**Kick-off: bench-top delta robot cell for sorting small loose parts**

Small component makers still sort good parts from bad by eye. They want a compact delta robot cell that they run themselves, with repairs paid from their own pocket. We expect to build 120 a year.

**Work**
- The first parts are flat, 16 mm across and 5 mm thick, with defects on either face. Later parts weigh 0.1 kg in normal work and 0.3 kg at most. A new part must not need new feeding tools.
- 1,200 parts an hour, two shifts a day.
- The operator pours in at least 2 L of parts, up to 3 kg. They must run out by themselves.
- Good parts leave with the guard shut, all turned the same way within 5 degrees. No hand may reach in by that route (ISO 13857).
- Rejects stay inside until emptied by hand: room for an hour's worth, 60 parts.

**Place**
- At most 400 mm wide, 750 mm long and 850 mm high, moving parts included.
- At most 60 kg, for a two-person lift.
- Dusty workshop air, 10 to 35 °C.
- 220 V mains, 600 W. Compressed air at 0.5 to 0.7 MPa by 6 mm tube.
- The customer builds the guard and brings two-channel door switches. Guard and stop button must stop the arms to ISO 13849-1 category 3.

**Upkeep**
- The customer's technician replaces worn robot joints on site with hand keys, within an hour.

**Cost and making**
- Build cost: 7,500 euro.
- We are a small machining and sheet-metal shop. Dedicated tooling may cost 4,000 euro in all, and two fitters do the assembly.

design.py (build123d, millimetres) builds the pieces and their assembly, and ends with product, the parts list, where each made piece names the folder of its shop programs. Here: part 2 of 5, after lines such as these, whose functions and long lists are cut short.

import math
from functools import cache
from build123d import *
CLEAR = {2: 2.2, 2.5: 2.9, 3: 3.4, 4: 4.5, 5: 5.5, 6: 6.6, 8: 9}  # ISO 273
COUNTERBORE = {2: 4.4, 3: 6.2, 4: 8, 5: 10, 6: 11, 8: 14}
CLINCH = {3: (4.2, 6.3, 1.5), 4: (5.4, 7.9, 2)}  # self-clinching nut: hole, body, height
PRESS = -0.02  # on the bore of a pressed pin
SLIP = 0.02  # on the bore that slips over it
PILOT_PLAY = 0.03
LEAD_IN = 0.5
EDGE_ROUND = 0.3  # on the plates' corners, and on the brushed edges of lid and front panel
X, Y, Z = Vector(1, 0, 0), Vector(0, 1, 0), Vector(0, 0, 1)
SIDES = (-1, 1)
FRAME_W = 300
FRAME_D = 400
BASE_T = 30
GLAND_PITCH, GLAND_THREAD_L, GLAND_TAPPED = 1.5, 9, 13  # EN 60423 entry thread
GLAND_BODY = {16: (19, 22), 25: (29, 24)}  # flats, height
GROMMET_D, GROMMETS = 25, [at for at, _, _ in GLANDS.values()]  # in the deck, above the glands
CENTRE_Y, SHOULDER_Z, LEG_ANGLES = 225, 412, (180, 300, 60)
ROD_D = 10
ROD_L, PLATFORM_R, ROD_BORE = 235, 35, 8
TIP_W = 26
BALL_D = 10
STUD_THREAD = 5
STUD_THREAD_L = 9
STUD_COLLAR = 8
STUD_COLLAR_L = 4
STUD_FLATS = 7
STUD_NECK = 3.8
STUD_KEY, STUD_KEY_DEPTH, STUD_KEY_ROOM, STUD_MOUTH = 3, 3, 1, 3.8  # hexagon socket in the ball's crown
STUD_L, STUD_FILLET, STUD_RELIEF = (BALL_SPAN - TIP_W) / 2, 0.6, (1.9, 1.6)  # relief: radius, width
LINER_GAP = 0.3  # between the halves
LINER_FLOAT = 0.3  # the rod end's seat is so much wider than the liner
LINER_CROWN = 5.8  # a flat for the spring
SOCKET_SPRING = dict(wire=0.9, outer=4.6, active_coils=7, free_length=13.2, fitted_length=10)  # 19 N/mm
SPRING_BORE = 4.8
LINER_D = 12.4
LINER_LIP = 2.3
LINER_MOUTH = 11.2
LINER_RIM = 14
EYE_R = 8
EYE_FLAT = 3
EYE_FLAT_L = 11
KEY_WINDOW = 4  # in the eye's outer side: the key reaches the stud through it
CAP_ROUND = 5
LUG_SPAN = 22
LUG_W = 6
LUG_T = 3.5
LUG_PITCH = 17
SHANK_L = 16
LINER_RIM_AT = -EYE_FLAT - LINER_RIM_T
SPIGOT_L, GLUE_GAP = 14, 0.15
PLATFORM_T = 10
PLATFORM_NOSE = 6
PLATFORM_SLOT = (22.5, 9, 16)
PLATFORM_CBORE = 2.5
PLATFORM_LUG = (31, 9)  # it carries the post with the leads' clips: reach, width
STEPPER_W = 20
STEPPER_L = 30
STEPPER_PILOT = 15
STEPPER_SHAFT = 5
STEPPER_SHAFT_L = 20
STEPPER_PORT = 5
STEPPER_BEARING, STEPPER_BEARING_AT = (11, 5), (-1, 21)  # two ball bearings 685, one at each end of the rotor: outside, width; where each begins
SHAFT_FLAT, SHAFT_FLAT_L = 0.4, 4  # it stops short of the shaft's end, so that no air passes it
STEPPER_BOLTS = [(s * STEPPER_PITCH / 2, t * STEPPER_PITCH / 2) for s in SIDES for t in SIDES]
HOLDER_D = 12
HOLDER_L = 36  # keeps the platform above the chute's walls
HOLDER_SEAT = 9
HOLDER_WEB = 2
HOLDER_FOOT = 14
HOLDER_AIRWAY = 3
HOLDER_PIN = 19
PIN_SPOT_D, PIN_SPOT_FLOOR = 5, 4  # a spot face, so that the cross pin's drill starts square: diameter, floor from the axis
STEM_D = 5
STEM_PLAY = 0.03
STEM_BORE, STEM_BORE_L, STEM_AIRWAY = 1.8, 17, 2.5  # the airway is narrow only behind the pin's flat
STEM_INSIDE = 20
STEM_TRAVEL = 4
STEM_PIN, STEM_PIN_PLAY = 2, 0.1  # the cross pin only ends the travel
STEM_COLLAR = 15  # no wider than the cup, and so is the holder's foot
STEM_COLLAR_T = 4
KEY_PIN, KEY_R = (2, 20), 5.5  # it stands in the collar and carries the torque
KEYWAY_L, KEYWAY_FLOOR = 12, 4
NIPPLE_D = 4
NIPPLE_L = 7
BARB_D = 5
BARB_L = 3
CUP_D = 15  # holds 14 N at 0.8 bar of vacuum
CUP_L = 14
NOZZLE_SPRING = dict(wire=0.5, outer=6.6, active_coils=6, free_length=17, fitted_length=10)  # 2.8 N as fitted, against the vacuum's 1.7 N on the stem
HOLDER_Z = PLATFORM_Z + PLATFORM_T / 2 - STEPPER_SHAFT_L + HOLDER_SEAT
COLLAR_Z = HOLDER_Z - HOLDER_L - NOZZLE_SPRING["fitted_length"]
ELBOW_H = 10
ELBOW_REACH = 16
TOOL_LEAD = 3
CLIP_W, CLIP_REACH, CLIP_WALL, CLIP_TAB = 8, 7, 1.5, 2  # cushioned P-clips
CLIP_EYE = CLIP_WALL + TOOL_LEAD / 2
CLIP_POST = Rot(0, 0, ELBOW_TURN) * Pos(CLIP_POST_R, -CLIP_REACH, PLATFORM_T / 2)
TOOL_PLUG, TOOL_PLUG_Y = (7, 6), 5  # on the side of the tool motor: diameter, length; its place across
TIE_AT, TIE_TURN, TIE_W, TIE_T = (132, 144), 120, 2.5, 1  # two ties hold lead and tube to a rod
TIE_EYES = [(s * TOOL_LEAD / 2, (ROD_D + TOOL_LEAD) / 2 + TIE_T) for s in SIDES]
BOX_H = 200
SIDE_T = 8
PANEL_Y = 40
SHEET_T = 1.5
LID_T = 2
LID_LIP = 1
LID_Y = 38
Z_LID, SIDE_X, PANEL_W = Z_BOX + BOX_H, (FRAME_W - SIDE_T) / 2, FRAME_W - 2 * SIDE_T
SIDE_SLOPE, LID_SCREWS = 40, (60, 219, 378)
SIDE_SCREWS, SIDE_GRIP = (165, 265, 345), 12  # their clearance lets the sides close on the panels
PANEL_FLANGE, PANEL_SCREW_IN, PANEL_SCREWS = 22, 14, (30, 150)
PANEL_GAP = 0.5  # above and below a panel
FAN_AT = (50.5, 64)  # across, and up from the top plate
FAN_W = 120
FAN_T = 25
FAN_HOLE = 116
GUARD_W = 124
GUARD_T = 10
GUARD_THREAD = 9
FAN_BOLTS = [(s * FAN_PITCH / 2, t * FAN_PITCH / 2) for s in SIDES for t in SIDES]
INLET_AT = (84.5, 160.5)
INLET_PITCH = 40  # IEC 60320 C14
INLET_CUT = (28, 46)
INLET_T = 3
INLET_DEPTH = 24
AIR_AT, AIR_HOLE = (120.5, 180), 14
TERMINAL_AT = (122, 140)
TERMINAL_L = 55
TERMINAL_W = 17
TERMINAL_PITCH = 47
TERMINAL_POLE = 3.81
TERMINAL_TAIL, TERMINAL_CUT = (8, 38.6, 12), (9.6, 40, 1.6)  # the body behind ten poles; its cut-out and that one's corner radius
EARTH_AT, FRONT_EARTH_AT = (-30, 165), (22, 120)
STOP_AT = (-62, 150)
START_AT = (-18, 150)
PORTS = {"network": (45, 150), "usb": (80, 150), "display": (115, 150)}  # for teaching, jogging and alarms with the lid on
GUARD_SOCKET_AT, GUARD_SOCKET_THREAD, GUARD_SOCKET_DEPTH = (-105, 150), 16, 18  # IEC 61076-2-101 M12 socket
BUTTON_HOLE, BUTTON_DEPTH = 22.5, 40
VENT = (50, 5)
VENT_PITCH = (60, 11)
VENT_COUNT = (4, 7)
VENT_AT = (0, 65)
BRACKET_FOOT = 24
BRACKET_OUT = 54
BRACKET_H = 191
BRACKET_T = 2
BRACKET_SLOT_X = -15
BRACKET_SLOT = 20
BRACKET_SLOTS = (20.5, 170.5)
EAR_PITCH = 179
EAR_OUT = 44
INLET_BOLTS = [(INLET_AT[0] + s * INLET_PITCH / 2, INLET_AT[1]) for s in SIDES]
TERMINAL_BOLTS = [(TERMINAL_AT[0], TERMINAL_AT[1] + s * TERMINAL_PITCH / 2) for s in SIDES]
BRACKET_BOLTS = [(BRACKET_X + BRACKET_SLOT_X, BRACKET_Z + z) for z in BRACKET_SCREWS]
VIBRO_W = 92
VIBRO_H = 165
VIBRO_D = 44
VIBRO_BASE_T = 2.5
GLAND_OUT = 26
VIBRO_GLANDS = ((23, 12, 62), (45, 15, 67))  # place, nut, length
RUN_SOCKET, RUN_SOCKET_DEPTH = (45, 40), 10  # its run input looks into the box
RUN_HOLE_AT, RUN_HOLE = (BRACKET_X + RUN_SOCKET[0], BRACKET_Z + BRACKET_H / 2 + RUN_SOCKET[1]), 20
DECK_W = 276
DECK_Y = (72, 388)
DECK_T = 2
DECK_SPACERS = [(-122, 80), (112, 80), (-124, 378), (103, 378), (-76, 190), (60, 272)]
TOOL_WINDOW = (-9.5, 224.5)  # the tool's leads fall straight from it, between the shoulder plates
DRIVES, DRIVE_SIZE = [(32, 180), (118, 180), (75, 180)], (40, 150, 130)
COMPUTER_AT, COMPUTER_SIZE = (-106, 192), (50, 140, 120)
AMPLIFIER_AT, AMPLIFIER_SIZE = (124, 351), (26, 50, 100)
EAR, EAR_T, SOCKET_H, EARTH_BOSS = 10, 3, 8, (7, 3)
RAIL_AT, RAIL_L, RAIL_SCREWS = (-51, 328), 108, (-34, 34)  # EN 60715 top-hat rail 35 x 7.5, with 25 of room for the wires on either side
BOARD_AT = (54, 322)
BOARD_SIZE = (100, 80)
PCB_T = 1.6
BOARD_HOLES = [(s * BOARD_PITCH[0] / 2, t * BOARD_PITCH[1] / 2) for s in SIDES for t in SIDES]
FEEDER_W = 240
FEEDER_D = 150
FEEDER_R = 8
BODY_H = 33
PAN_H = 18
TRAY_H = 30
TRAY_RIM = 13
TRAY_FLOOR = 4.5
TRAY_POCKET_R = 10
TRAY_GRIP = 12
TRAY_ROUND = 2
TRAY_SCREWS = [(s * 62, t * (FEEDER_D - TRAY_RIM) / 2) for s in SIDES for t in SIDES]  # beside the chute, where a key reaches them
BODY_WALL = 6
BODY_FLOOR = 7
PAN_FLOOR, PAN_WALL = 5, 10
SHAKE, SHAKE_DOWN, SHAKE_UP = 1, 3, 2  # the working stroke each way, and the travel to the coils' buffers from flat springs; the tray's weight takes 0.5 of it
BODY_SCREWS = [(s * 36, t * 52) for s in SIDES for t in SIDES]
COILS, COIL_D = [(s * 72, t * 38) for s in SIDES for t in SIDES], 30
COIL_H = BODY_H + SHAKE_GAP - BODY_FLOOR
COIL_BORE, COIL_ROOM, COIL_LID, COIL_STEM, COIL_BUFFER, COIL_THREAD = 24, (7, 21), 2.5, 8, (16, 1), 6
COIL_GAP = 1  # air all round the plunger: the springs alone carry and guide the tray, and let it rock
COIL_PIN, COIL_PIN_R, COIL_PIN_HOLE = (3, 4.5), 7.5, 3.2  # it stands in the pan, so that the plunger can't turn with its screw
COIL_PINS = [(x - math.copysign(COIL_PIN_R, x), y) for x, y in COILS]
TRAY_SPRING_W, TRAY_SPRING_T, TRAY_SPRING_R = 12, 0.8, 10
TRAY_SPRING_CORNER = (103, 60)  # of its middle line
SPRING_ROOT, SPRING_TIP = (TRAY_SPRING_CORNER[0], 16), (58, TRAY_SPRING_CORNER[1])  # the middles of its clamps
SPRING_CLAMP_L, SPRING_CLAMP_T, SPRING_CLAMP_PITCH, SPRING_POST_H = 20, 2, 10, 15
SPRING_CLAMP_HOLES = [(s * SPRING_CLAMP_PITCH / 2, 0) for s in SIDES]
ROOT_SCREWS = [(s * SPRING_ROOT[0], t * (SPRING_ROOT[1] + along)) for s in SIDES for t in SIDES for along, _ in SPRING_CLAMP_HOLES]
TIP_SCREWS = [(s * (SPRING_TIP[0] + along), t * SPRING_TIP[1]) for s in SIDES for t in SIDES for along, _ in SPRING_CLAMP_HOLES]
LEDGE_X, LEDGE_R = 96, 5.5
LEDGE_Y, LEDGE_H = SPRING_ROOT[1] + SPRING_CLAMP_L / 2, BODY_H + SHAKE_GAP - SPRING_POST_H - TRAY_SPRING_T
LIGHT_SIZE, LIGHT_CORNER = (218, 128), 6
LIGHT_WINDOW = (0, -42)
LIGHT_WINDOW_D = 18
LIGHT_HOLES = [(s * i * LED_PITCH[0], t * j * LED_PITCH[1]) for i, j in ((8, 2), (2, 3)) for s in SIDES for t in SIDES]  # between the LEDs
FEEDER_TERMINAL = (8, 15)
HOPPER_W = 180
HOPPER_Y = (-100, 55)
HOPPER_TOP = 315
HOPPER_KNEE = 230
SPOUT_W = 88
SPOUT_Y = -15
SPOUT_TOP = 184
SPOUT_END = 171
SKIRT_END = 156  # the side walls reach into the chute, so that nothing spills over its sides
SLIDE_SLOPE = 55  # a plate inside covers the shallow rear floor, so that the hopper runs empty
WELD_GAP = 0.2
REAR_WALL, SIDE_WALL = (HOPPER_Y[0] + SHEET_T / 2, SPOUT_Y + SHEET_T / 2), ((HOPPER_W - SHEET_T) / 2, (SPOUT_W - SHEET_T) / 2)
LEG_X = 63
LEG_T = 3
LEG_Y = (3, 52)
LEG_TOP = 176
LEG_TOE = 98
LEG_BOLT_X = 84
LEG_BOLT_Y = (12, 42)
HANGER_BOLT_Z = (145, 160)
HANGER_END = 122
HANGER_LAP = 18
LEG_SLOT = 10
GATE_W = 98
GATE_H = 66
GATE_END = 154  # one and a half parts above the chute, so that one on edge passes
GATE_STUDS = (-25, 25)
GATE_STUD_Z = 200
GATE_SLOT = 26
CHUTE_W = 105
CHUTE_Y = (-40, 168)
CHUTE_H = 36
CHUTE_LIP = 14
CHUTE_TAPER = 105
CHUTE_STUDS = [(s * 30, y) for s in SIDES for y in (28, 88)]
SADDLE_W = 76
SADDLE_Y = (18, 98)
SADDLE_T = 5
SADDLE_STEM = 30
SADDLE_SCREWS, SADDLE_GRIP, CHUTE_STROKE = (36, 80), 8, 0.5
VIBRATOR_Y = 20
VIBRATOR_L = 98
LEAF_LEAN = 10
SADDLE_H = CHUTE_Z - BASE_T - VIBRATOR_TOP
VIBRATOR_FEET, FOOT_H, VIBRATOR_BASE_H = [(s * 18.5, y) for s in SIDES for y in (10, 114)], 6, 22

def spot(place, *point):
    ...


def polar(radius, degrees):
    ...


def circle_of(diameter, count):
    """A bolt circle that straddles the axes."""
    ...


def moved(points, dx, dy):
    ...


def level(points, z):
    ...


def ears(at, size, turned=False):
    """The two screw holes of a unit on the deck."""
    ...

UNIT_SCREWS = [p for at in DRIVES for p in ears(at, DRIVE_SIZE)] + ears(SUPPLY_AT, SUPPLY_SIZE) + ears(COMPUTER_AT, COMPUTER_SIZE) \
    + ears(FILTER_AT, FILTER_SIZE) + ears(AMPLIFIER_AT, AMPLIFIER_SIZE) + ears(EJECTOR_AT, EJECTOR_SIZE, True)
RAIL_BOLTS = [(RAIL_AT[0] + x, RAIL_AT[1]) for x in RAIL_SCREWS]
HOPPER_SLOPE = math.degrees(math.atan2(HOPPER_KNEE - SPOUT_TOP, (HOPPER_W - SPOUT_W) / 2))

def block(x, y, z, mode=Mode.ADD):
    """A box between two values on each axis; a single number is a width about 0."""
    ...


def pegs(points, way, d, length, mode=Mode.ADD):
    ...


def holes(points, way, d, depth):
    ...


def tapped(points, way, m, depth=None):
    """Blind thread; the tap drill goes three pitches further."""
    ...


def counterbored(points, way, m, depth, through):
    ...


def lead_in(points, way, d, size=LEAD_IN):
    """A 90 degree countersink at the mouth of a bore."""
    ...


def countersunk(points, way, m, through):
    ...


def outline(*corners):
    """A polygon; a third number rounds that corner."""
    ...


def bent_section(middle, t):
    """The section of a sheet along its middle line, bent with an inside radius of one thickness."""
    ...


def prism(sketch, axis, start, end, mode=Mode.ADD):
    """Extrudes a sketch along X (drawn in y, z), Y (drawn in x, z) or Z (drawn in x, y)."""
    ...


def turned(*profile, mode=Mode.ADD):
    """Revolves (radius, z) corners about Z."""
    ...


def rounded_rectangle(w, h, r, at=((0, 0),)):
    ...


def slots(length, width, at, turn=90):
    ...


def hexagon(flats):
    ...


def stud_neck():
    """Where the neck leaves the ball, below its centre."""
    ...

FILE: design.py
def stud_crown():
    """Where the key's socket opens, above the ball's centre."""
    return math.sqrt(BALL_D ** 2 - STUD_MOUTH ** 2) / 2


def make_ball_stud():
    """Origin in the ball's centre; the thread points to -z."""
    tip, collar, r = -STUD_L - STUD_THREAD_L, STUD_COLLAR_L - STUD_L, STUD_THREAD / 2
    root, width = STUD_RELIEF
    with BuildPart() as stud:
        with BuildSketch(Plane.XZ) as section:
            with BuildLine():
                Polyline((STUD_MOUTH / 2, stud_crown()), (0, stud_crown()), (0, tip), (r - 0.6, tip), (r, tip + 0.6), (r, -STUD_L - width), (root, -STUD_L - width), (root, -STUD_L), (STUD_COLLAR / 2, -STUD_L),
                         (STUD_COLLAR / 2, collar), (STUD_NECK / 2, -stud_neck() - 2), (STUD_NECK / 2, -stud_neck()))
                ThreePointArc((STUD_NECK / 2, -stud_neck()), (BALL_D / 2, 0), (STUD_MOUTH / 2, stud_crown()))
            make_face()
            fillet(section.vertices().sort_by_distance((STUD_NECK / 2, -stud_neck(), 0))[0], STUD_FILLET)
        revolve(axis=Axis.Z)
        for s in SIDES:
            block((s * STUD_FLATS / 2, s * STUD_COLLAR), STUD_COLLAR, (-STUD_L, collar + 2), Mode.SUBTRACT)
        holes([(0, 0, stud_crown())], -Z, STUD_KEY, STUD_KEY_DEPTH + STUD_KEY_ROOM)
        lead_in([(0, 0, stud_crown())], -Z, STUD_KEY, (STUD_MOUTH - STUD_KEY) / 2)
        prism(hexagon(STUD_KEY + PILOT_PLAY), Z, stud_crown() - STUD_KEY_DEPTH, stud_crown(), Mode.SUBTRACT)
    return stud.part


def liner_lip():
    """Where the ball's seat ends and the mouth opens."""
    return math.sqrt(BALL_D ** 2 / 4 - LINER_LIP ** 2), -LINER_LIP


def make_liner():
    """Half a ball cup, on the +z side of the split; its rimmed mouth looks toward -y."""
    ball, shell = BALL_D / 2, LINER_D / 2
    neck = math.sqrt(shell ** 2 - EYE_FLAT ** 2), -EYE_FLAT
    with BuildPart() as liner:
        with BuildSketch():
            with BuildLine():
                ThreePointArc((0, ball), (ball, 0), liner_lip())
                Polyline(liner_lip(), (LINER_MOUTH / 2, LINER_RIM_AT), (LINER_RIM / 2, LINER_RIM_AT), (LINER_RIM / 2, -EYE_FLAT), neck)
                ThreePointArc(neck, (shell, 0), (0, shell))
                Line((0, shell), (0, ball))
            make_face()
        revolve(axis=Axis((0, 0, 0), -Y), revolution_arc=180)
        block(2 * LINER_RIM, 2 * LINER_RIM, LINER_GAP, Mode.SUBTRACT)
        holes([(0, 0, LINER_CROWN)], Z, SPRING_BORE, shell)
        holes([(0, 0, 0)], Y, KEY_WINDOW, EYE_R)
    return liner.part


def eye_outline():
    """The split face of a rod end: the round head and its two lugs, cut flat toward the stud."""
    with BuildSketch() as eye:
        Circle(EYE_R)
        Rectangle(LUG_SPAN, LUG_W)
        fillet(eye.vertices().filter_by_position(Axis.X, -EYE_R, EYE_R).filter_by_position(Axis.Y, 1, LUG_W), 3.2)
        with Locations((0, -EYE_FLAT)):
            Rectangle(2 * LUG_SPAN, LUG_SPAN, align=(Align.CENTER, Align.MIN), mode=Mode.INTERSECT)
        fillet([v for v in eye.vertices() if abs(v.X) > LUG_SPAN / 2 - 0.01], 1)
    return eye.sketch


def rod_end_profile():
    """The turned outside, from the spigot's end to the lugs."""
    spigot, end = (ROD_BORE - GLUE_GAP) / 2, SHANK_L + SPIGOT_L
    return [(spigot - LEAD_IN, end), (spigot, end - LEAD_IN), (spigot, SHANK_L), (ROD_D / 2, SHANK_L), (ROD_D / 2, EYE_FLAT_L - 1.5), (EYE_R, LUG_T + 2.5, 5), (EYE_R, LUG_T)]


def make_rod_end():
    """Origin in the ball's centre; the tube is toward +z and the stud toward -y."""
    screws = [(s * LUG_PITCH / 2, 0) for s in SIDES]
    with BuildPart() as end:
        prism(eye_outline(), Z, 0, LUG_T)
        turned((0, LUG_T), (0, SHANK_L + SPIGOT_L), *rod_end_profile())
        block(LUG_SPAN, (-EYE_FLAT, -LUG_SPAN), (0, EYE_FLAT_L), Mode.SUBTRACT)
        Sphere((LINER_D + LINER_FLOAT) / 2, rotation=(90, 0, 0), mode=Mode.SUBTRACT)
        holes([(0, 0, 0)], Z, SPRING_BORE, LINER_CROWN + SOCKET_SPRING["fitted_length"])
        holes([(0, 0, 0)], Y, KEY_WINDOW, 2 * EYE_R)
        holes(level(screws, 0), Z, CLEAR[2], LUG_T)
        holes(level(screws, LUG_T), Z, COUNTERBORE[2], SHANK_L)
    return end.part


def make_rod_cap():
    with BuildPart() as cap:
        prism(eye_outline(), Z, -LUG_T, 0)
        with BuildSketch(Plane.XZ):
            with BuildLine():
                Polyline((EYE_R, -LUG_T), (0, -LUG_T), (0, -LUG_T - CAP_ROUND), (EYE_R - CAP_ROUND, -LUG_T - CAP_ROUND))
                TangentArc((EYE_R - CAP_ROUND, -LUG_T - CAP_ROUND), (EYE_R, -LUG_T), tangent=(1, 0))
            make_face()
        revolve(axis=Axis.Z)
        block(LUG_SPAN, (-EYE_FLAT, -LUG_SPAN), LUG_SPAN, Mode.SUBTRACT)
        Sphere(LINER_D / 2, rotation=(90, 0, 0), mode=Mode.SUBTRACT)
        holes([(0, 0, 0)], Y, KEY_WINDOW, 2 * EYE_R)
        holes([(s * LUG_PITCH / 2, 0, 0) for s in SIDES], -Z, 2, LUG_T + CAP_ROUND)
    return cap.part


def make_rod():
    with BuildPart() as rod:
        turned((ROD_BORE / 2, SHANK_L), (ROD_D / 2, SHANK_L), (ROD_D / 2, ROD_L - SHANK_L), (ROD_BORE / 2, ROD_L - SHANK_L))
    return rod.part


def make_platform():
    half, nose, top = TIP_W / 2, PLATFORM_R + PLATFORM_NOSE, PLATFORM_T / 2
    lobe = [(nose, -half, 2), (nose, half, 2), (half / math.sqrt(3), half, 5.5)]
    corners = [(*spot(Rot(0, 0, a), u, v, 0)[:2], r) for a in LEG_ANGLES for u, v, r in lobe]
    reach, side = PLATFORM_LUG[0], PLATFORM_LUG[1] / 2
    root = (2 * half + side) / math.sqrt(3)
    lug = [(root, -side, 3.2), (reach, -side, 3), (reach, side, 3), (root, side, 3.2)]  # between the second lobe and the third
    with BuildPart() as platform:
        prism(outline(*corners[:5], *lug, *corners[6:]), Z, -top, top)
        holes([CLIP_POST.position], -Z, 3, PLATFORM_T)
        for a in LEG_ANGLES:
            prism(Rot(0, 0, a) * rounded_rectangle(*PLATFORM_SLOT[1:], 3.5, [(PLATFORM_SLOT[0], 0)]), Z, -top, top, Mode.SUBTRACT)
            holes([spot(Rot(0, 0, a), PLATFORM_R, -half, 0)], spot(Rot(0, 0, a), 0, 1, 0), STUD_THREAD, TIP_W)
        holes([(0, 0, top)], -Z, STEPPER_PILOT + SLIP, PLATFORM_T)
        lead_in([(0, 0, top)], -Z, STEPPER_PILOT + SLIP)
        counterbored(level(STEPPER_BOLTS, -top), Z, 2, PLATFORM_CBORE, PLATFORM_T)
    return platform.part


def make_tool_motor():
    with BuildPart() as motor:
        block(STEPPER_W, STEPPER_W, (0, STEPPER_L))
        chamfer(motor.edges().filter_by(Axis.Z), 1)
        pegs([(0, 0, 0)], -Z, STEPPER_PILOT, 1.5)
        pegs([(0, 0, STEPPER_L)], Z, 10, STEPPER_PORT)
        turned((0, -1.5), (4.8, -1.5), (4.8, 4), (5.2, 4), (5.2, 21), (4.8, 21), (4.8, 26.5), (2.53, 26.5), (2.53, 29), (1.5, 29), (1.5, STEPPER_L), (0, STEPPER_L), mode=Mode.SUBTRACT)
        holes([(0, 0, z) for z in STEPPER_BEARING_AT], Z, *STEPPER_BEARING)
        holes([(0, 0, STEPPER_L)], Z, 5, STEPPER_PORT)
        holes(level(STEPPER_BOLTS, 0), Z, 2, 4)
    return motor.part


def make_tool_plug():
    """A latched four-pole plug in its socket; the lead leaves toward +x."""
    d, length = TOOL_PLUG
    with BuildPart() as plug:
        pegs([(0, 0, 0)], X, d, length)
        block((0, length - 1), 3, (0, d / 2 + 1))
    return plug.part


def make_tool_shaft():
    """The rotor's shoulders lie between the bearings' inner rings; the upper end runs in the air port."""
    r, low, high = STEPPER_SHAFT / 2, STEPPER_BEARING_AT[0] + STEPPER_BEARING[1] + 0.05, STEPPER_BEARING_AT[1] - 0.05
    with BuildPart() as shaft:
        turned((1.25, -STEPPER_SHAFT_L), (r, -STEPPER_SHAFT_L), (r, low), (3.2, low), (3.2, low + 1), (5, low + 1), (5, high - 1), (3.2, high - 1), (3.2, high), (r, high), (r, 28.9), (1.25, 28.9))
        block((-r, SHAFT_FLAT - r), STEPPER_SHAFT, [(HOLDER_SEAT + s * SHAFT_FLAT_L) / 2 - STEPPER_SHAFT_L for s in SIDES], Mode.SUBTRACT)
    return shaft.part


def make_air_elbow():
    with BuildPart() as elbow:
        turned((0, -4), (2.5, -4), (2.5, 0), (5.2, 0), (5.2, ELBOW_H + 4.5, 3), (0, ELBOW_H + 4.5))
        pegs([(0, 0, ELBOW_H)], X, 8.5, ELBOW_REACH)
        holes([(0, 0, -4)], Z, 2.4, ELBOW_H + 5)
        holes([(0, 0, ELBOW_H)], X, 2.2, ELBOW_REACH)
        holes([(ELBOW_REACH, 0, ELBOW_H)], -X, TOOL_LEAD, 9)
    return elbow.part


def make_nozzle_holder():
    r, bore, guide, web = HOLDER_D / 2, (STEPPER_SHAFT + SLIP) / 2, STEM_D / 2, -HOLDER_SEAT - HOLDER_WEB
    foot, step = STEM_COLLAR / 2, HOLDER_FOOT - HOLDER_L
    with BuildPart() as holder:
        turned((bore + 0.3, 0), (r - LEAD_IN, 0), (r, -LEAD_IN), (r, step + foot - r), (foot, step), (foot, LEAD_IN - HOLDER_L), (foot - LEAD_IN, -HOLDER_L), (guide, -HOLDER_L),
               (guide, web), (HOLDER_AIRWAY / 2, web), (HOLDER_AIRWAY / 2, -HOLDER_SEAT), (bore, -HOLDER_SEAT), (bore, -0.3))
        holes([(0, 0, -HOLDER_SEAT / 2)], -X, 3, r)
        holes([(guide, PIN_SPOT_FLOOR, -HOLDER_PIN)], Y, PIN_SPOT_D, foot)
        holes([(guide, -r, -HOLDER_PIN)], Y, STEM_PIN + PRESS, HOLDER_D)
        prism(slots(2 * KEYWAY_L, KEY_PIN[0] + STEM_PLAY, [(0, -HOLDER_L)]), X, -foot, -KEYWAY_FLOOR, Mode.SUBTRACT)
    return holder.part


def stem_notch():
    """Depth line, bottom and top of the flat in which the cross pin rides."""
    pin = HOLDER_Z - HOLDER_PIN - COLLAR_Z
    return (STEM_D - STEM_PIN) / 2 - STEM_PIN_PLAY, pin - STEM_PIN / 2 - STEM_TRAVEL, pin + STEM_PIN / 2


def make_nozzle_stem():
    """z = 0 is the spring's seat on the collar."""
    r, top, end = (STEM_D - STEM_PLAY) / 2, NOZZLE_SPRING["fitted_length"] + STEM_INSIDE, -STEM_COLLAR_T - NIPPLE_L
    (flat, low, high), step = stem_notch(), top - STEM_BORE_L
    cone = (STEM_AIRWAY - STEM_BORE) / 2 * math.tan(math.radians(20))
    with BuildPart() as stem:
        turned((STEM_BORE / 2, top), (r - 0.3, top), (r, top - 0.3), (r, 0), (STEM_COLLAR / 2, 0), (STEM_COLLAR / 2, -STEM_COLLAR_T),
               (NIPPLE_D / 2, -STEM_COLLAR_T), (NIPPLE_D / 2, end + BARB_L), (BARB_D / 2, end + BARB_L), (BARB_D / 2, end + 1), (BARB_D / 2 - 1, end),
               (STEM_AIRWAY / 2, end), (STEM_AIRWAY / 2, step), (STEM_BORE / 2, step + cone))
        block((flat, STEM_D), STEM_D, (low, high), Mode.SUBTRACT)
        holes([(-KEY_R, 0, 0)], -Z, KEY_PIN[0] + PRESS, STEM_COLLAR_T)
    return stem.part


def make_suction_cup():
    neck, barb, shoulder = NIPPLE_D / 2 - 0.15, BARB_D / 2 - 0.1, BARB_L - NIPPLE_L
    with BuildPart() as cup:
        turned((neck, 0), (4.2, 0), (4.2, -8), (3, -10), (CUP_D / 2, 0.5 - CUP_L), (CUP_D / 2, -CUP_L), (CUP_D / 2 - 1, -CUP_L),
               (1, -10.5), (1, -NIPPLE_L - 0.5), (barb, -NIPPLE_L - 0.5), (barb, shoulder), (neck, shoulder))
    return cup.part


def make_spring(wire, outer, fitted_length, **_):
    with BuildPart() as spring:
        turned((outer / 2 - wire, 0), (outer / 2, 0), (outer / 2, fitted_length), (outer / 2 - wire, fitted_length))
    return spring.part


def make_nozzle_spring():
    return make_spring(**NOZZLE_SPRING)


def make_socket_spring():
    return make_spring(**SOCKET_SPRING)


def make_rod_tie():
    """One loop round the rod, and one drawn tight round the motor's lead and the air tube."""
    eye = [(0, TIE_EYES[0][1])]
    with BuildPart() as tie:
        pegs([(0, 0, -TIE_W / 2)], Z, ROD_D + 2 * TIE_T, TIE_W)
        prism(slots(2 * (TOOL_LEAD + TIE_T), TOOL_LEAD + 2 * TIE_T, eye, 0), Z, -TIE_W / 2, TIE_W / 2)
        holes([(0, 0, -TIE_W / 2)], Z, ROD_D, TIE_W)
        prism(slots(2 * TOOL_LEAD, TOOL_LEAD, eye, 0), Z, -TIE_W / 2, TIE_W / 2, Mode.SUBTRACT)
    return tie.part


def clip_eyes(count):
    """Where a clip holds its leads side by side, across and up."""
    return [(CLIP_REACH + k * TOOL_LEAD, CLIP_EYE) for k in range(count)]


def make_lead_clip(count):
    """A P-clip with its screw on the origin; the leads run along x, and its cushion closes on them."""
    width, middle = count * TOOL_LEAD, CLIP_REACH + (count - 1) * TOOL_LEAD / 2
    with BuildPart() as clip:
        block(CLIP_W, (-CLIP_W / 2, middle), (0, CLIP_TAB))
        for grow, mode in ((CLIP_WALL, Mode.ADD), (0, Mode.SUBTRACT)):
            if count > 1:
                prism(slots(width + 2 * grow, TOOL_LEAD + 2 * grow, [(middle, CLIP_EYE)], 0), X, -CLIP_W / 2, CLIP_W / 2, mode)
            else:
                pegs([(-CLIP_W / 2, middle, CLIP_EYE)], X, width + 2 * grow, CLIP_W, mode)
        holes([(0, 0, 0)], Z, CLEAR[3], CLIP_TAB)
    return clip.part


# ---------------------------------------------------------------- control box
def make_box_side():
    with BuildPart() as side:
        prism(outline((0, 0), (FRAME_D, 0), (FRAME_D, BOX_H), (LID_Y, BOX_H), (0, BOX_H - SIDE_SLOPE)), X, -SIDE_T / 2, SIDE_T / 2)
        holes([(-SIDE_T / 2, y, z) for y in (PANEL_Y + PANEL_SCREW_IN, FRAME_D - PANEL_SCREW_IN) for z in PANEL_SCREWS], X, CLEAR[4], SIDE_T)
        tapped([(0, y, BOX_H) for y in LID_SCREWS], -Z, 4)
        tapped([(0, y, 0) for y in SIDE_SCREWS], Z, 4)
    return side.part


def make_right_side():
    with BuildPart() as side:
        add(make_box_side())
        countersunk([(SIDE_T / 2, y, z) for y in (PANEL_Y + PANEL_SCREW_IN, FRAME_D - PANEL_SCREW_IN) for z in PANEL_SCREWS], -X, 4, SIDE_T)
    return side.part


def make_left_side():
    with BuildPart() as side:
        add(make_right_side())
        mirror(about=Plane.YZ, mode=Mode.REPLACE)
    return side.part


def panel_pan():
    """A panel with its outer face on y = 0 and flanges toward +y at both sides and the top."""
    half, mid, corner = PANEL_W / 2 - SHEET_T / 2, SHEET_T / 2, 3 * SHEET_T
    top = BOX_H - PANEL_GAP
    prism(bent_section([(-half, PANEL_FLANGE), (-half, mid), (half, mid), (half, PANEL_FLANGE)], SHEET_T), Z, PANEL_GAP, top - corner)
    prism(bent_section([(mid, top - 3 * corner), (mid, top - mid), (PANEL_FLANGE - 8, top - mid)], SHEET_T), X, corner - PANEL_W / 2, PANEL_W / 2 - corner)
    holes([(-PANEL_W / 2, PANEL_SCREW_IN, z) for z in PANEL_SCREWS], X, CLINCH[4][0], PANEL_W)


def through_panel(points, d):
    holes([(x, 0, z) for x, z in points], Y, d, SHEET_T)


def make_rear_panel():
    with BuildPart() as panel:
        panel_pan()
        through_panel([FAN_AT], FAN_HOLE)
        for cut in (rounded_rectangle(*INLET_CUT, 1, [INLET_AT]), rounded_rectangle(*TERMINAL_CUT, [TERMINAL_AT])):
            prism(cut, Y, 0, SHEET_T, Mode.SUBTRACT)
        through_panel(moved(FAN_BOLTS, *FAN_AT), CLEAR[4])
        through_panel([AIR_AT], AIR_HOLE + 0.5)
        through_panel([EARTH_AT], 4)
        through_panel([RUN_HOLE_AT], RUN_HOLE)
        through_panel(INLET_BOLTS, CLINCH[3][0])
        through_panel(TERMINAL_BOLTS, CLEAR[3])
        through_panel(BRACKET_BOLTS, CLINCH[4][0])
    return panel.part


def make_front_panel(brushed=True):
    with BuildPart() as panel:
        panel_pan()
        through_panel([STOP_AT, START_AT, *PORTS.values()], BUTTON_HOLE)
        through_panel([GUARD_SOCKET_AT], GUARD_SOCKET_THREAD + 0.5)
        through_panel([FRONT_EARTH_AT], 4)
        grid = [(VENT_AT[0] + p.position.X, VENT_AT[1] + p.position.Y) for p in GridLocations(*VENT_PITCH, *VENT_COUNT).local_locations]
        prism(slots(*VENT, grid, 0), Y, 0, SHEET_T, Mode.SUBTRACT)
        if brushed:
            face = panel.faces().sort_by(Axis.Y)[0]
            vents = [edge for wire in face.inner_wires() if len(wire.edges()) > 1 for edge in wire.edges()]
            fillet([*vents, face.edges().sort_by(Axis.Z)[0]], EDGE_ROUND)
    return panel.part


def make_lid(brushed=True):
    with BuildPart() as lid:
        prism(rounded_rectangle(FRAME_W + 2 * LID_LIP, FRAME_D - LID_Y, 2, [(0, (FRAME_D + LID_Y) / 2)]), Z, 0, LID_T)
        if brushed:
            fillet(lid.faces().filter_by(Axis.Z).edges(), EDGE_ROUND)
        holes([(s * SIDE_X, y, 0) for s in SIDES for y in LID_SCREWS], Z, CLEAR[4], LID_T)
    return lid.part

def make_deck():
    with BuildPart() as deck:
        prism(rounded_rectangle(DECK_W, DECK_Y[1] - DECK_Y[0], 4, [(0, sum(DECK_Y) / 2)]), Z, 0, DECK_T)
        holes(level(GROMMETS + [TOOL_WINDOW], 0), Z, GROMMET_D, DECK_T)
        holes(level(DECK_SPACERS, 0), Z, CLEAR[4], DECK_T)
        holes(level(UNIT_SCREWS + RAIL_BOLTS, 0), Z, CLINCH[4][0], DECK_T)
        holes(level(moved(BOARD_HOLES, *BOARD_AT), 0), Z, CLINCH[3][0], DECK_T)
    return deck.part


def make_controller_bracket():
    """Origin at the foot of the outer corner; the foot lies on the panel, at y = 0."""
    mid = BRACKET_T / 2
    with BuildPart() as bracket:
        prism(bent_section([(-BRACKET_FOOT, -mid), (-mid, -mid), (-mid, -BRACKET_OUT)], BRACKET_T), Z, 0, BRACKET_H)
        fillet(bracket.edges().filter_by(Axis.Y).group_by(Axis.X)[0], 4)
        fillet(bracket.edges().filter_by(Axis.X).group_by(Axis.Y)[0], 4)
        prism(slots(BRACKET_SLOT, CLEAR[4], [(BRACKET_SLOT_X, z) for z in BRACKET_SLOTS]), Y, -BRACKET_T, 0, Mode.SUBTRACT)
        holes([(0, -EAR_OUT, (BRACKET_H + s * EAR_PITCH) / 2) for s in SIDES], -X, 4, BRACKET_T)
    return bracket.part


def make_controller_base():
    with BuildPart() as base:
        prism(rounded_rectangle(BRACKET_OUT - 2, BRACKET_H, 4, [(-BRACKET_OUT / 2 - 1, 0)]), X, 0, VIBRO_BASE_T)
        holes([(0, -EAR_OUT, s * EAR_PITCH / 2) for s in SIDES], X, CLEAR[4], VIBRO_BASE_T)
    return base.part


def controller_side(grow):
    right = VIBRO_BASE_T + VIBRO_W + grow
    return outline((VIBRO_BASE_T, -VIBRO_H / 2 - grow), (right, -VIBRO_H / 2 - grow, 9 + grow), (right, VIBRO_H / 2), (VIBRO_BASE_T, VIBRO_H / 2))


def make_controller_case():
    """The vibrator's controller, lying on its side, with two spiral glands below."""
    near = -VIBRO_D - 2
    with BuildPart() as case:
        prism(controller_side(0), Y, near, -2)
        heads = [(9, near, 76), (89, near, 76), (89, near, -27), (61, near, -77), (9, near, -77)]
        pegs(heads, -Y, 5, 0.8)
        holes([(x, near - 0.8, z) for x, _, z in heads], Y, 2, 0.8)
        holes([(76, near, 72), (50, near, 10), (76, near, -23), (10, near, -67), (52, near, -71)], Y, 6, 0.4)
        pegs([(RUN_SOCKET[0], -2, RUN_SOCKET[1])], Y, 10, RUN_SOCKET_DEPTH + 2)
        for x, nut, length in VIBRO_GLANDS:
            top, ribs = -VIBRO_H / 2, []
            for k in range(9):
                z, r = top - 26 - k * (length - 28) / 9, nut / 2 - 0.5 - k * (nut / 2 - 4.5) / 9
                ribs += [(r - 1.2, z), (r - 1.2, z - 1.4), (r, z - 1.4), (r, z - (length - 28) / 9)]
            section = outline((0, top), (nut / 2, top), (nut / 2, top - 13), (nut / 2 + 1.5, top - 13), (nut / 2 + 1.5, top - 20), (nut / 2, top - 21),
                              (nut / 2, top - 26), *ribs, (3.5, top - length), (0, top - length))
            revolve(Pos(x + VIBRO_BASE_T, -GLAND_OUT, 0) * (Plane.XZ * section), Axis((x + VIBRO_BASE_T, -GLAND_OUT, 0), Z))
    return case.part


def make_controller_bezel():
    with BuildPart() as bezel:
        prism(controller_side(1.5), Y, -VIBRO_D - 2.5, -2)
        prism(controller_side(0), Y, -VIBRO_D - 3, 0, Mode.SUBTRACT)
        block((0, VIBRO_W - 20), (-VIBRO_D - 3, 0), VIBRO_H + 4, Mode.SUBTRACT)
    return bezel.part


def make_fan():
    with BuildPart() as fan:
        prism(rounded_rectangle(FAN_W, FAN_W, 6), Z, 0, FAN_T)
        holes([(0, 0, 0)], Z, FAN_HOLE, FAN_T)
        holes(level(FAN_BOLTS, 0), Z, CLEAR[4], FAN_T)
        pegs([(0, 0, 2)], Z, 42, FAN_T - 2)
        block(FAN_W - 1, 4, (FAN_T - 2, FAN_T))
        block(4, FAN_W - 1, (FAN_T - 2, FAN_T))
        with PolarLocations(37, 7):
            with Locations((0, 0, 12)):
                Box(36, 24, 1.5, rotation=(35, 0, 0))
    return fan.part


def make_fan_guard():
    """z = 0 lies on the panel."""
    # The frame and the cover that snaps off for a new mat are one solid
    with BuildSketch() as opening:
        Circle(64)
        Rectangle(114, 114, mode=Mode.INTERSECT)
    with BuildSketch() as grille:
        for r in range(58, 20, -6):
            Circle(r + 0.9)
            Circle(r - 0.9, mode=Mode.SUBTRACT)
        with PolarLocations(40, 8):
            with GridLocations(1, 4.4, 1, 2):
                Rectangle(52, 1.4)
        Circle(16)
        Rectangle(116, 116, mode=Mode.INTERSECT)
    with BuildPart() as guard:
        prism(rounded_rectangle(GUARD_W, GUARD_W, 4), Z, 0, GUARD_T)
        chamfer(guard.edges().group_by(Axis.Z)[-1], 1.5)
        prism(opening.sketch, Z, 0, GUARD_T, Mode.SUBTRACT)
        prism(grille.sketch, Z, GUARD_T - 2, GUARD_T)
        holes(level(FAN_BOLTS, 0), Z, 4, GUARD_THREAD)
    return guard.part


def make_filter_mat():
    with BuildPart() as mat:
        with BuildSketch(Plane.XY.offset(GUARD_T - 6)):
            Circle(64)
            Rectangle(114, 114, mode=Mode.INTERSECT)
        extrude(amount=4)
    return mat.part


def make_mains_inlet():
    """Inlet with fuse drawer; z = 0 lies on the panel."""
    with BuildPart() as inlet:
        prism(outline((-25, 0, 4), (-15.5, -26, 2), (15.5, -26, 2), (25, 0, 4), (15.5, 26, 2), (-15.5, 26, 2)), Z, 0, INLET_T)
        block(INLET_CUT[0] - 1, INLET_CUT[1] - 1, (-INLET_DEPTH, 0))
        holes([(s * INLET_PITCH / 2, 0, 0) for s in SIDES], Z, CLEAR[3], INLET_T)
        prism(outline((-12, -3), (-12, -14.5), (-7.5, -19), (7.5, -19), (12, -14.5), (12, -3)), Z, -14, INLET_T, Mode.SUBTRACT)
        for x, y in ((-7, -8), (7, -8), (0, -12)):
            block((x - 1, x + 1), (y - 2, y + 2), (-14, 0))
        block(24, (-1.5, 7), (INLET_T - 0.6, INLET_T), Mode.SUBTRACT)
        block(22.4, (-0.7, 6.2), (0, INLET_T))
        block(24, (8.5, 18.5), (-2, INLET_T), Mode.SUBTRACT)
    return inlet.part


def make_mains_rocker():
    with BuildPart() as rocker:
        prism(outline((-11.5, -2), (11.5, -2), (11.5, 4.5), (0, 5, 12), (-11.5, 8)), Y, 9, 18)
    return rocker.part


def make_air_inlet():
    """Bulkhead push-in union for 6 mm tube; z = 0 lies on the panel."""
    with BuildPart() as union:
        prism(hexagon(17), Z, 0, 4)
        turned((0, -18), (5.5, -18), (5.5, -14), (AIR_HOLE / 2, -14), (AIR_HOLE / 2, 0), (6.5, 0), (6.5, 9), (4.5, 9), (4.5, 10), (6, 10), (6, 11.5), (0, 11.5))
        holes([(0, 0, -18)], Z, 6, 30)
    return union.part


def make_thin_nut(d, flats, height):
    with BuildPart() as nut:
        prism(hexagon(flats), Z, 0, height)
        holes([(0, 0, 0)], Z, d, height)
    return nut.part


def make_terminal_block():
    """Ten poles at 3.81 with screw flanges; z = 0 lies on the wall."""
    poles = [(k - 4.5) * TERMINAL_POLE for k in range(10)]
    with BuildPart() as terminal:
        prism(rounded_rectangle(TERMINAL_W, TERMINAL_L, 2.5), Z, 0, 3)
        block((-6.5, 5.5), 39.5, (3, 12))
        for y in poles:
            block((-5.5, -2), (y - 1.3, y + 1.3), (6, 12), Mode.SUBTRACT)
        holes([(5.5, y, 8) for y in poles], -X, 2.6, 1.5)
        holes([(0, s * TERMINAL_PITCH / 2, 0) for s in SIDES], Z, CLEAR[3], 3)
        block((5.5, 7.2), 9 * TERMINAL_POLE, (1.5, 3), Mode.SUBTRACT)
        block(*TERMINAL_TAIL[:2], (-TERMINAL_TAIL[2], 0))
    return terminal.part


BEHIND_PANEL = ((0, -BUTTON_DEPTH), (10, -BUTTON_DEPTH), (10, -14), (11, -14), (11, 0), (14.5, 0))


def make_button(head, height):
    """A 22 mm panel button with its contact block; z = 0 lies on the panel."""
    with BuildPart() as button:
        turned(*BEHIND_PANEL, (14.5, 6), (9, 6), (9, height - 9), (head / 2, height - 9), (head / 2, height, 5), (0, height))
    return button.part


def make_port(width, height):
    """A 22 mm panel coupler with a socket of this mouth at its front end; z = 0 lies on the panel."""
    with BuildPart() as port:
        turned(*BEHIND_PANEL, (14.5, 3, 1), (0, 3))
        block(width, height, (-9, 3), Mode.SUBTRACT)
    return port.part


def make_guard_socket():
    """z = 0 lies on the panel."""
    with BuildPart() as socket:
        prism(hexagon(19), Z, 0, 4)
        turned((0, -GUARD_SOCKET_DEPTH), (6, -GUARD_SOCKET_DEPTH), (6, -10), (GUARD_SOCKET_THREAD / 2, -10), (GUARD_SOCKET_THREAD / 2, 0), (7.5, 0), (7.5, 12), (6, 12), (6, 4), (4, 4), (4, 11), (0, 11))
        holes(level(circle_of(5, 4), 11), -Z, 1.2, 6)
    return socket.part


def unit_case(size):
    """The case of a unit on the deck, on a foot with two ears."""
    w, length, h = size
    block(w, length + 2 * EAR, (0, EAR_T))
    block(w, length, (EAR_T, h))
    holes(level(ears((0, 0), size), 0), Z, CLEAR[4], EAR_T)


def sockets(size, places, length):
    for y in places:
        block(min(size[0] - 4, 14), (y - length / 2, y + length / 2), (size[2], size[2] + SOCKET_H))


def earth_screw(size):
    """Where a mains unit takes its earth wire, on its top."""
    return size[0] / 2 - EARTH_BOSS[0] / 2 - 1, size[1] / 2 - EARTH_BOSS[0], size[2]


def fins(size, count, depth):
    w, length, h = size
    with Locations((w / 2, 0, h / 2)):
        with Locations(*((0, 0, (k - (count - 1) / 2) * (h - 16) / count) for k in range(count))):
            Box(2 * depth, length, (h - 16) / count - 2, mode=Mode.SUBTRACT)


DRIVE_SOCKETS = {name: 21 * (k - 3) for k, name in enumerate(("mains", "motor", "brake", "encoder", "torque off A", "torque off B", "bus"))}
COMPUTER_SOCKETS = {name: 15 * (k - 4) for k, name in enumerate(("supply", "board", "bus", "feeder", "upper", "lower", *PORTS))}
AMPLIFIER_SOCKETS = {"coils": -14, "bus": 0, "supply": 14}


def make_servo_drive():
    with BuildPart() as drive:
        unit_case(DRIVE_SIZE)
        fins(DRIVE_SIZE, 12, 10)
        sockets(DRIVE_SIZE, DRIVE_SOCKETS.values(), 18)
        pegs([earth_screw(DRIVE_SIZE)], Z, *EARTH_BOSS)
    return drive.part


def make_computer():
    with BuildPart() as computer:
        unit_case(COMPUTER_SIZE)
        fins(COMPUTER_SIZE, 14, 8)
        sockets(COMPUTER_SIZE, COMPUTER_SOCKETS.values(), 12)
    return computer.part


def make_amplifier():
    with BuildPart() as amplifier:
        unit_case(AMPLIFIER_SIZE)
        sockets(AMPLIFIER_SIZE, AMPLIFIER_SOCKETS.values(), 13)
    return amplifier.part


def make_unit(size, mains=True):
    """A closed unit with a socket near each end."""
    with BuildPart() as unit:
        unit_case(size)
        sockets(size, [s * size[1] / 3 for s in SIDES], size[1] / 4)
        if mains:
            pegs([earth_screw(size)], Z, *EARTH_BOSS)
    return unit.part


def make_rail():
    with BuildPart() as rail:
        prism(bent_section([(-17.5, 7), (-13, 7), (-13, 0.5), (13, 0.5), (13, 7), (17.5, 7)], 1), X, -RAIL_L / 2, RAIL_L / 2)
        holes([(x, 0, 0) for x in RAIL_SCREWS], Z, CLEAR[4], 1)
    return rail.part


def make_rail_unit(_, width, length, height):
    with BuildPart() as unit:
        half = length / 2
        prism(outline((-half, 3), (-16.5, 3), (-16.5, 6.4), (-17.6, 6.4), (-17.6, 7.5), (17.6, 7.5), (17.6, 6.4), (16.5, 6.4), (16.5, 3), (half, 3),
                      (half, height - 18), (22.5, height - 18), (22.5, height), (-22.5, height), (-22.5, height - 18), (-half, height - 18)), X, -width / 2, width / 2)
    return unit.part


def make_io_board():
    with BuildPart() as board:
        block(*BOARD_SIZE, (0, PCB_T))
        holes(level(BOARD_HOLES, 0), Z, 3.2, PCB_T)
    return board.part


def make_grommet(length):
    r = GROMMET_D / 2
    with BuildPart() as grommet:
        turned((r - 2, -length), (r + 0.1, -length), (r + 0.1, 0), (r + 2.5, 0), (r + 2.5, 2), (r - 2, 2))
    return grommet.part


def make_gland(_, thread, leads):
    """z = 0 lies on the plate, and the thread points to -z. Its cap nut closes the insert on the leads."""
    # Body, cap nut and insert are one solid
    (flats, height), bore = GLAND_BODY[thread], thread - 6
    with BuildPart() as gland:
        turned((0, -GLAND_THREAD_L), (thread / 2, -GLAND_THREAD_L), (thread / 2, 0), (flats / 2 - 2, 0), (flats / 2 - 2, 8), (flats / 2 - 0.5, 8), (flats / 2 - 0.5, height, 4), (0, height))
        prism(hexagon(flats), Z, 0, 4)
        prism(hexagon(flats), Z, 8, height - 6)
        holes([(0, 0, -GLAND_THREAD_L)], Z, bore, GLAND_THREAD_L + height / 2)
        for x, y, d in leads.values():
            holes([(x, -y, height)], -Z, d, height / 2)
    return gland.part


# ---------------------------------------------------------------- flexible feeder
def make_feeder_body():
    wall, x, y = -FEEDER_D / 2, FEEDER_W / 2 - BODY_WALL, FEEDER_D / 2 - BODY_WALL
    right = [(x, -y, TRAY_POCKET_R), (x, -LEDGE_Y, LEDGE_R), (LEDGE_X, -LEDGE_Y, 0), (LEDGE_X, LEDGE_Y, 0), (x, LEDGE_Y, LEDGE_R), (x, y, TRAY_POCKET_R)]
    with BuildPart() as body:
        prism(rounded_rectangle(FEEDER_W, FEEDER_D, FEEDER_R), Z, 0, BODY_H)
        prism(rounded_rectangle(2 * x, 2 * y, TRAY_POCKET_R), Z, LEDGE_H, BODY_H, Mode.SUBTRACT)
        prism(outline(*right, *((-u, -v, r) for u, v, r in right)), Z, BODY_FLOOR, LEDGE_H, Mode.SUBTRACT)
        tapped(level(ROOT_SCREWS, LEDGE_H), -Z, 3)
        holes(level(BODY_SCREWS, 0), Z, CLEAR[5], BODY_FLOOR)
        countersunk(level(COILS, 0), Z, 4, BODY_FLOOR)
        prism(rounded_rectangle(TERMINAL_CUT[1], TERMINAL_CUT[0], TERMINAL_CUT[2], [FEEDER_TERMINAL]), Y, wall, wall + BODY_WALL, Mode.SUBTRACT)
        holes([(FEEDER_TERMINAL[0] + s * TERMINAL_PITCH / 2, wall, FEEDER_TERMINAL[1]) for s in SIDES], Y, 3, BODY_WALL)
    return body.part


def make_feeder_pan():
    with BuildPart() as pan:
        prism(rounded_rectangle(FEEDER_W, FEEDER_D, FEEDER_R), Z, 0, PAN_H)
        prism(rounded_rectangle(FEEDER_W - 2 * PAN_WALL, FEEDER_D - 2 * PAN_WALL, TRAY_POCKET_R), Z, PAN_FLOOR, PAN_H, Mode.SUBTRACT)
        holes(level(LIGHT_HOLES, 0), Z, 3, PAN_FLOOR)
        holes([(*LIGHT_WINDOW, 0)], Z, LIGHT_WINDOW_D, PAN_FLOOR)
        countersunk(level(TIP_SCREWS, PAN_FLOOR), -Z, 3, PAN_FLOOR)
        countersunk(level(COILS, PAN_FLOOR), -Z, 4, PAN_FLOOR)
        holes(level(COIL_PINS, 0), Z, COIL_PIN_HOLE, PAN_FLOOR)
        tapped(level(TRAY_SCREWS, PAN_H), -Z, 3)
    return pan.part


def make_tray_spring():
    """Lies as in the corner of +x and +y; turned over or round, it serves the other three."""
    (x, y), half = TRAY_SPRING_CORNER, TRAY_SPRING_W / 2
    root, tip = SPRING_ROOT[1] - SPRING_CLAMP_L / 2, SPRING_TIP[0] - SPRING_CLAMP_L / 2
    with BuildPart() as spring:
        prism(outline((x - half, root, 1), (x + half, root, 1), (x + half, y + half, TRAY_SPRING_R + half), (tip, y + half, 1), (tip, y - half, 1), (x - half, y - half, TRAY_SPRING_R - half)),
              Z, -TRAY_SPRING_T / 2, TRAY_SPRING_T / 2)
        holes(level(ROOT_SCREWS[-2:] + TIP_SCREWS[-2:], -TRAY_SPRING_T / 2), Z, CLEAR[3], TRAY_SPRING_T)
    return spring.part


def make_spring_clamp():
    with BuildPart() as clamp:
        prism(rounded_rectangle(SPRING_CLAMP_L, TRAY_SPRING_W, 1), Z, 0, SPRING_CLAMP_T)
        holes(level(SPRING_CLAMP_HOLES, 0), Z, CLEAR[3], SPRING_CLAMP_T)
    return clamp.part


def make_spring_post():
    with BuildPart() as post:
        prism(rounded_rectangle(SPRING_CLAMP_L, TRAY_SPRING_W, 1), Z, 0, SPRING_POST_H)
        holes(level(SPRING_CLAMP_HOLES, 0), Z, 3, SPRING_POST_H)
    return post.part


def make_tray():
    with BuildPart() as tray:
        prism(rounded_rectangle(FEEDER_W, FEEDER_D, FEEDER_R), Z, 0, TRAY_H)
        prism(rounded_rectangle(FEEDER_W - 2 * TRAY_RIM, FEEDER_D - 2 * TRAY_RIM, TRAY_POCKET_R), Z, TRAY_FLOOR, TRAY_H, Mode.SUBTRACT)
        fillet(tray.edges().group_by(Axis.Z)[-1], TRAY_ROUND)
        counterbored(level(TRAY_SCREWS, TRAY_H), -Z, 3, TRAY_H - TRAY_GRIP, TRAY_H)
    return tray.part


def make_backlight():
    with BuildPart() as board:
        block(*LIGHT_SIZE, (0, PCB_T))
        chamfer(board.edges().filter_by(Axis.Z), LIGHT_CORNER)
        holes(level(LIGHT_HOLES, 0), Z, 3.2, PCB_T)
    return board.part


def make_coil_magnet():
    """Pot of a voice coil without a bearing; its lid keeps the plunger in."""
    (floor, lid), bore, mouth = COIL_ROOM, COIL_BORE / 2, COIL_STEM / 2 + COIL_GAP
    with BuildPart() as pot:
        turned((0, 0), (COIL_D / 2, 0), (COIL_D / 2, lid + COIL_LID), (mouth, lid + COIL_LID), (mouth, lid), (bore, lid), (bore, floor), (0, floor))
        holes([(0, 0, 0)], Z, 4, COIL_THREAD)
    return pot.part


def make_coil_plunger():
    low, high = COIL_ROOM[0] + COIL_BUFFER[1] + SHAKE_DOWN, COIL_ROOM[1] - COIL_BUFFER[1] - SHAKE_UP
    coil, stem = COIL_BORE / 2 - COIL_GAP, COIL_STEM / 2
    with BuildPart() as plunger:
        turned((0, low), (coil, low), (coil, high), (stem, high), (stem, COIL_H - 3), (10, COIL_H - 3), (10, COIL_H), (0, COIL_H))
        holes([(0, 0, COIL_H)], -Z, 4, 9)
        pegs([(COIL_PIN_R, 0, COIL_H)], Z, *COIL_PIN)
    return plunger.part


# ---------------------------------------------------------------- hopper, chute, vibrator
def hopper_wall(own, neighbours, axis, span, bottom):
    """A wall that is upright, slopes in and is upright again. Walls are given by their middle line's places at the knee and at the spout;
    the slope is trimmed so that its inner edge meets each neighbour's, and the corner is open outside for the weld."""
    top, spout = own
    prism(bent_section([(top, HOPPER_TOP), (top, HOPPER_KNEE), (spout, SPOUT_TOP), (spout, bottom)], SHEET_T), axis, *span)
    across, fall = Y if axis == X else X, HOPPER_KNEE - SPOUT_TOP
    knee, throat = across * top + Z * HOPPER_KNEE, across * spout + Z * SPOUT_TOP
    down, length = (throat - knee).normalized(), (throat - knee).length
    bend, lift = 1.5 * SHEET_T * math.tan(math.acos(-down.Z) / 2), SHEET_T / 2 * abs(down.dot(across))
    slope = Plane(knee, x_dir=down, z_dir=down.cross(axis))
    for high, low in neighbours:
        inward = math.copysign(1, low - high)
        face = high + inward * (SHEET_T / 2 * math.hypot(low - high, fall) / fall + WELD_GAP)
        start, end = (face - (low - high) * (s * down.Z + lift) / fall for s in (bend, length - bend))
        upright, out = low + inward * (SHEET_T / 2 + WELD_GAP), high - inward * 10
        cut = outline((bend, start), (length - bend, end), (length - bend, upright), (length + 30, upright), (length + 30, out), (bend, out))
        extrude(slope * cut, amount=30, both=True, mode=Mode.SUBTRACT)
        along, beside = (start, out), (top - 10, top + 10)
        block(*((along, beside) if axis == X else (beside, along)), (HOPPER_KNEE - 10, HOPPER_KNEE + bend), Mode.SUBTRACT)


def make_hopper_rear():
    with BuildPart() as wall:
        hopper_wall(REAR_WALL, [[s * x for x in SIDE_WALL] for s in SIDES], X, (-HOPPER_W / 2, HOPPER_W / 2), SPOUT_END)
    return wall.part


def make_hopper_right():
    with BuildPart() as wall:
        hopper_wall(SIDE_WALL, [REAR_WALL], Y, (HOPPER_Y[0] + SHEET_T, HOPPER_Y[1] - SHEET_T), SKIRT_END)
    return wall.part


def make_hopper_left():
    with BuildPart() as wall:
        add(make_hopper_right())
        mirror(about=Plane.YZ, mode=Mode.REPLACE)
    return wall.part


def slide_foot():
    """Where the slide's underside lies on the rear wall's lower bend: y, z."""
    turn = math.atan2(SPOUT_Y - HOPPER_Y[0], HOPPER_KNEE - SPOUT_TOP)
    y, z = polar(2 * SHEET_T, 90 - SLIDE_SLOPE)
    return SPOUT_Y - SHEET_T + y, SPOUT_TOP - 1.5 * SHEET_T * math.tan(turn / 2) + z


def make_hopper_slide():
    """Lies in its own XY plane, with its foot on the x axis; its sides follow the hopper's."""
    (y, z), (run, rise), tan = slide_foot(), polar(1, SLIDE_SLOPE), math.tan(math.radians(HOPPER_SLOPE))
    wide = HOPPER_W / 2 - SHEET_T - WELD_GAP
    narrow = SIDE_WALL[1] + (z - SPOUT_TOP) / tan - SHEET_T / 2 / math.sin(math.radians(HOPPER_SLOPE)) - WELD_GAP
    half = [(narrow, 0), (wide, (wide - narrow) * tan / rise, 2 * SHEET_T), (wide, (y - HOPPER_Y[0] - SHEET_T) / run)]
    with BuildPart() as slide:
        prism(outline(*half, *((-c[0], *c[1:]) for c in half[::-1])), Z, -SHEET_T, 0)
    return slide.part


def make_hopper_front():
    drop = SHEET_T / 2 * math.tan(math.radians(90 - HOPPER_SLOPE) / 2)
    half = [(HOPPER_W / 2, HOPPER_TOP), (HOPPER_W / 2, HOPPER_KNEE - drop, 2 * SHEET_T), (SPOUT_W / 2, SPOUT_TOP - drop, SHEET_T), (SPOUT_W / 2, SPOUT_END)]
    with BuildPart() as wall:
        prism(outline(*half, *((-c[0], *c[1:]) for c in half[::-1])), Y, -SHEET_T, 0)
        holes([(x, 0, GATE_STUD_Z) for x in GATE_STUDS], -Y, 4, SHEET_T)
    return wall.part


def make_hopper_hanger():
    """Its lap is welded under the hopper's slope; y = 0 is its middle."""
    x, rise = LEG_X - LEG_T / 2, math.radians(HOPPER_SLOPE)
    knee = SPOUT_TOP + (x - (SPOUT_W - SHEET_T) / 2) * math.tan(rise) - (SHEET_T + LEG_T) / 2 / math.cos(rise)
    lap, half = polar(HANGER_LAP, HOPPER_SLOPE), (LEG_Y[1] - LEG_Y[0]) / 2
    with BuildPart() as hanger:
        prism(bent_section([(x, HANGER_END), (x, knee), (x + lap[0], knee + lap[1])], LEG_T), Y, -half, half)
        holes([(LEG_X, s * (LEG_BOLT_Y[1] - LEG_BOLT_Y[0]) / 2, z) for s in SIDES for z in HANGER_BOLT_Z], -X, CLINCH[4][0], LEG_T)
    return hanger.part


def make_hopper_leg():
    x, half, pitch = LEG_X + LEG_T / 2, (LEG_Y[1] - LEG_Y[0]) / 2, LEG_BOLT_Y[1] - LEG_BOLT_Y[0]
    with BuildPart() as leg:
        prism(bent_section([(x, LEG_TOP), (x, BASE_T + LEG_T / 2), (LEG_TOE, BASE_T + LEG_T / 2)], LEG_T), Y, -half, half)
        prism(slots(LEG_SLOT, CLEAR[4], [(s * pitch / 2, z) for s in SIDES for z in HANGER_BOLT_Z]), X, LEG_X, LEG_X + LEG_T, Mode.SUBTRACT)
        holes([(LEG_BOLT_X, s * pitch / 2, BASE_T) for s in SIDES], Z, CLEAR[4], LEG_T)
    return leg.part


def make_gate():
    with BuildPart() as gate:
        prism(rounded_rectangle(GATE_W, GATE_H, 2, [(0, GATE_H / 2)]), Y, 0, SHEET_T)
        prism(slots(GATE_SLOT, CLEAR[4], [(x, GATE_STUD_Z - GATE_END) for x in GATE_STUDS]), Y, 0, SHEET_T, Mode.SUBTRACT)
    return gate.part


def make_chute():
    half, mid, corner = (CHUTE_W - SHEET_T) / 2, SHEET_T / 2, 2 * SHEET_T + WELD_GAP  # bend reliefs in the rear corners
    rear, front = CHUTE_Y
    with BuildPart() as chute:
        prism(bent_section([(-half, CHUTE_H), (-half, mid), (half, mid), (half, CHUTE_H)], SHEET_T), Y, rear + corner + SHEET_T, front)
        prism(bent_section([(rear + mid, CHUTE_H), (rear + mid, mid), (rear + 20, mid)], SHEET_T), X, corner + SHEET_T - CHUTE_W / 2, CHUTE_W / 2 - corner - SHEET_T)
        for s in SIDES:
            block((s * (half - mid), s * (half + mid)), (rear, rear + 10), (corner + SHEET_T, CHUTE_H))
        block(CHUTE_W - 2 * SHEET_T - 2 * WELD_GAP, (rear, rear + SHEET_T), (corner + SHEET_T, CHUTE_H))
        prism(outline((front, CHUTE_LIP), (front, CHUTE_H), (front - CHUTE_TAPER, CHUTE_H)), X, -CHUTE_W, CHUTE_W, Mode.SUBTRACT)
        holes(level(CHUTE_STUDS, 0), Z, 4, SHEET_T)
    return chute.part


def make_chute_saddle():
    top = SADDLE_H
    with BuildPart() as saddle:
        block(SADDLE_STEM, SADDLE_Y, (0, top))
        block(SADDLE_W, SADDLE_Y, (top - SADDLE_T, top))
        holes(level(CHUTE_STUDS, top), -Z, CLEAR[4], SADDLE_T)
        counterbored([(0, y, top) for y in SADDLE_SCREWS], -Z, 5, top - SADDLE_GRIP, top)
    return saddle.part


def leaf_y(z):
    """The rear leaf's inner face at a height above the base."""
    return VIBRATOR_Y - 5 - z * math.tan(math.radians(LEAF_LEAN))


def between_leaves(width, low, high):
    prism(outline((leaf_y(low), low), (leaf_y(low) + VIBRATOR_L, low), (leaf_y(high) + VIBRATOR_L, high), (leaf_y(high), high)), X, -width / 2, width / 2)


def make_vibrator_base():
    with BuildPart() as base:
        between_leaves(28, FOOT_H, VIBRATOR_BASE_H)
        for s in SIDES:
            block((s * 13.5, s * 23), (VIBRATOR_FEET[0][1] - 5, VIBRATOR_FEET[1][1] + 5), (FOOT_H, VIBRATOR_BASE_H))
        holes(level(VIBRATOR_FEET, FOOT_H), Z, CLEAR[4], VIBRATOR_BASE_H)
    return base.part


def make_vibrator_magnet():
    """The middle mass with its electromagnet."""
    with BuildPart() as magnet:
        between_leaves(27, 30, 44)
        block(36, (18, 76), (30, 44))
        block(30, (40, 72), (44, 61))
    return magnet.part
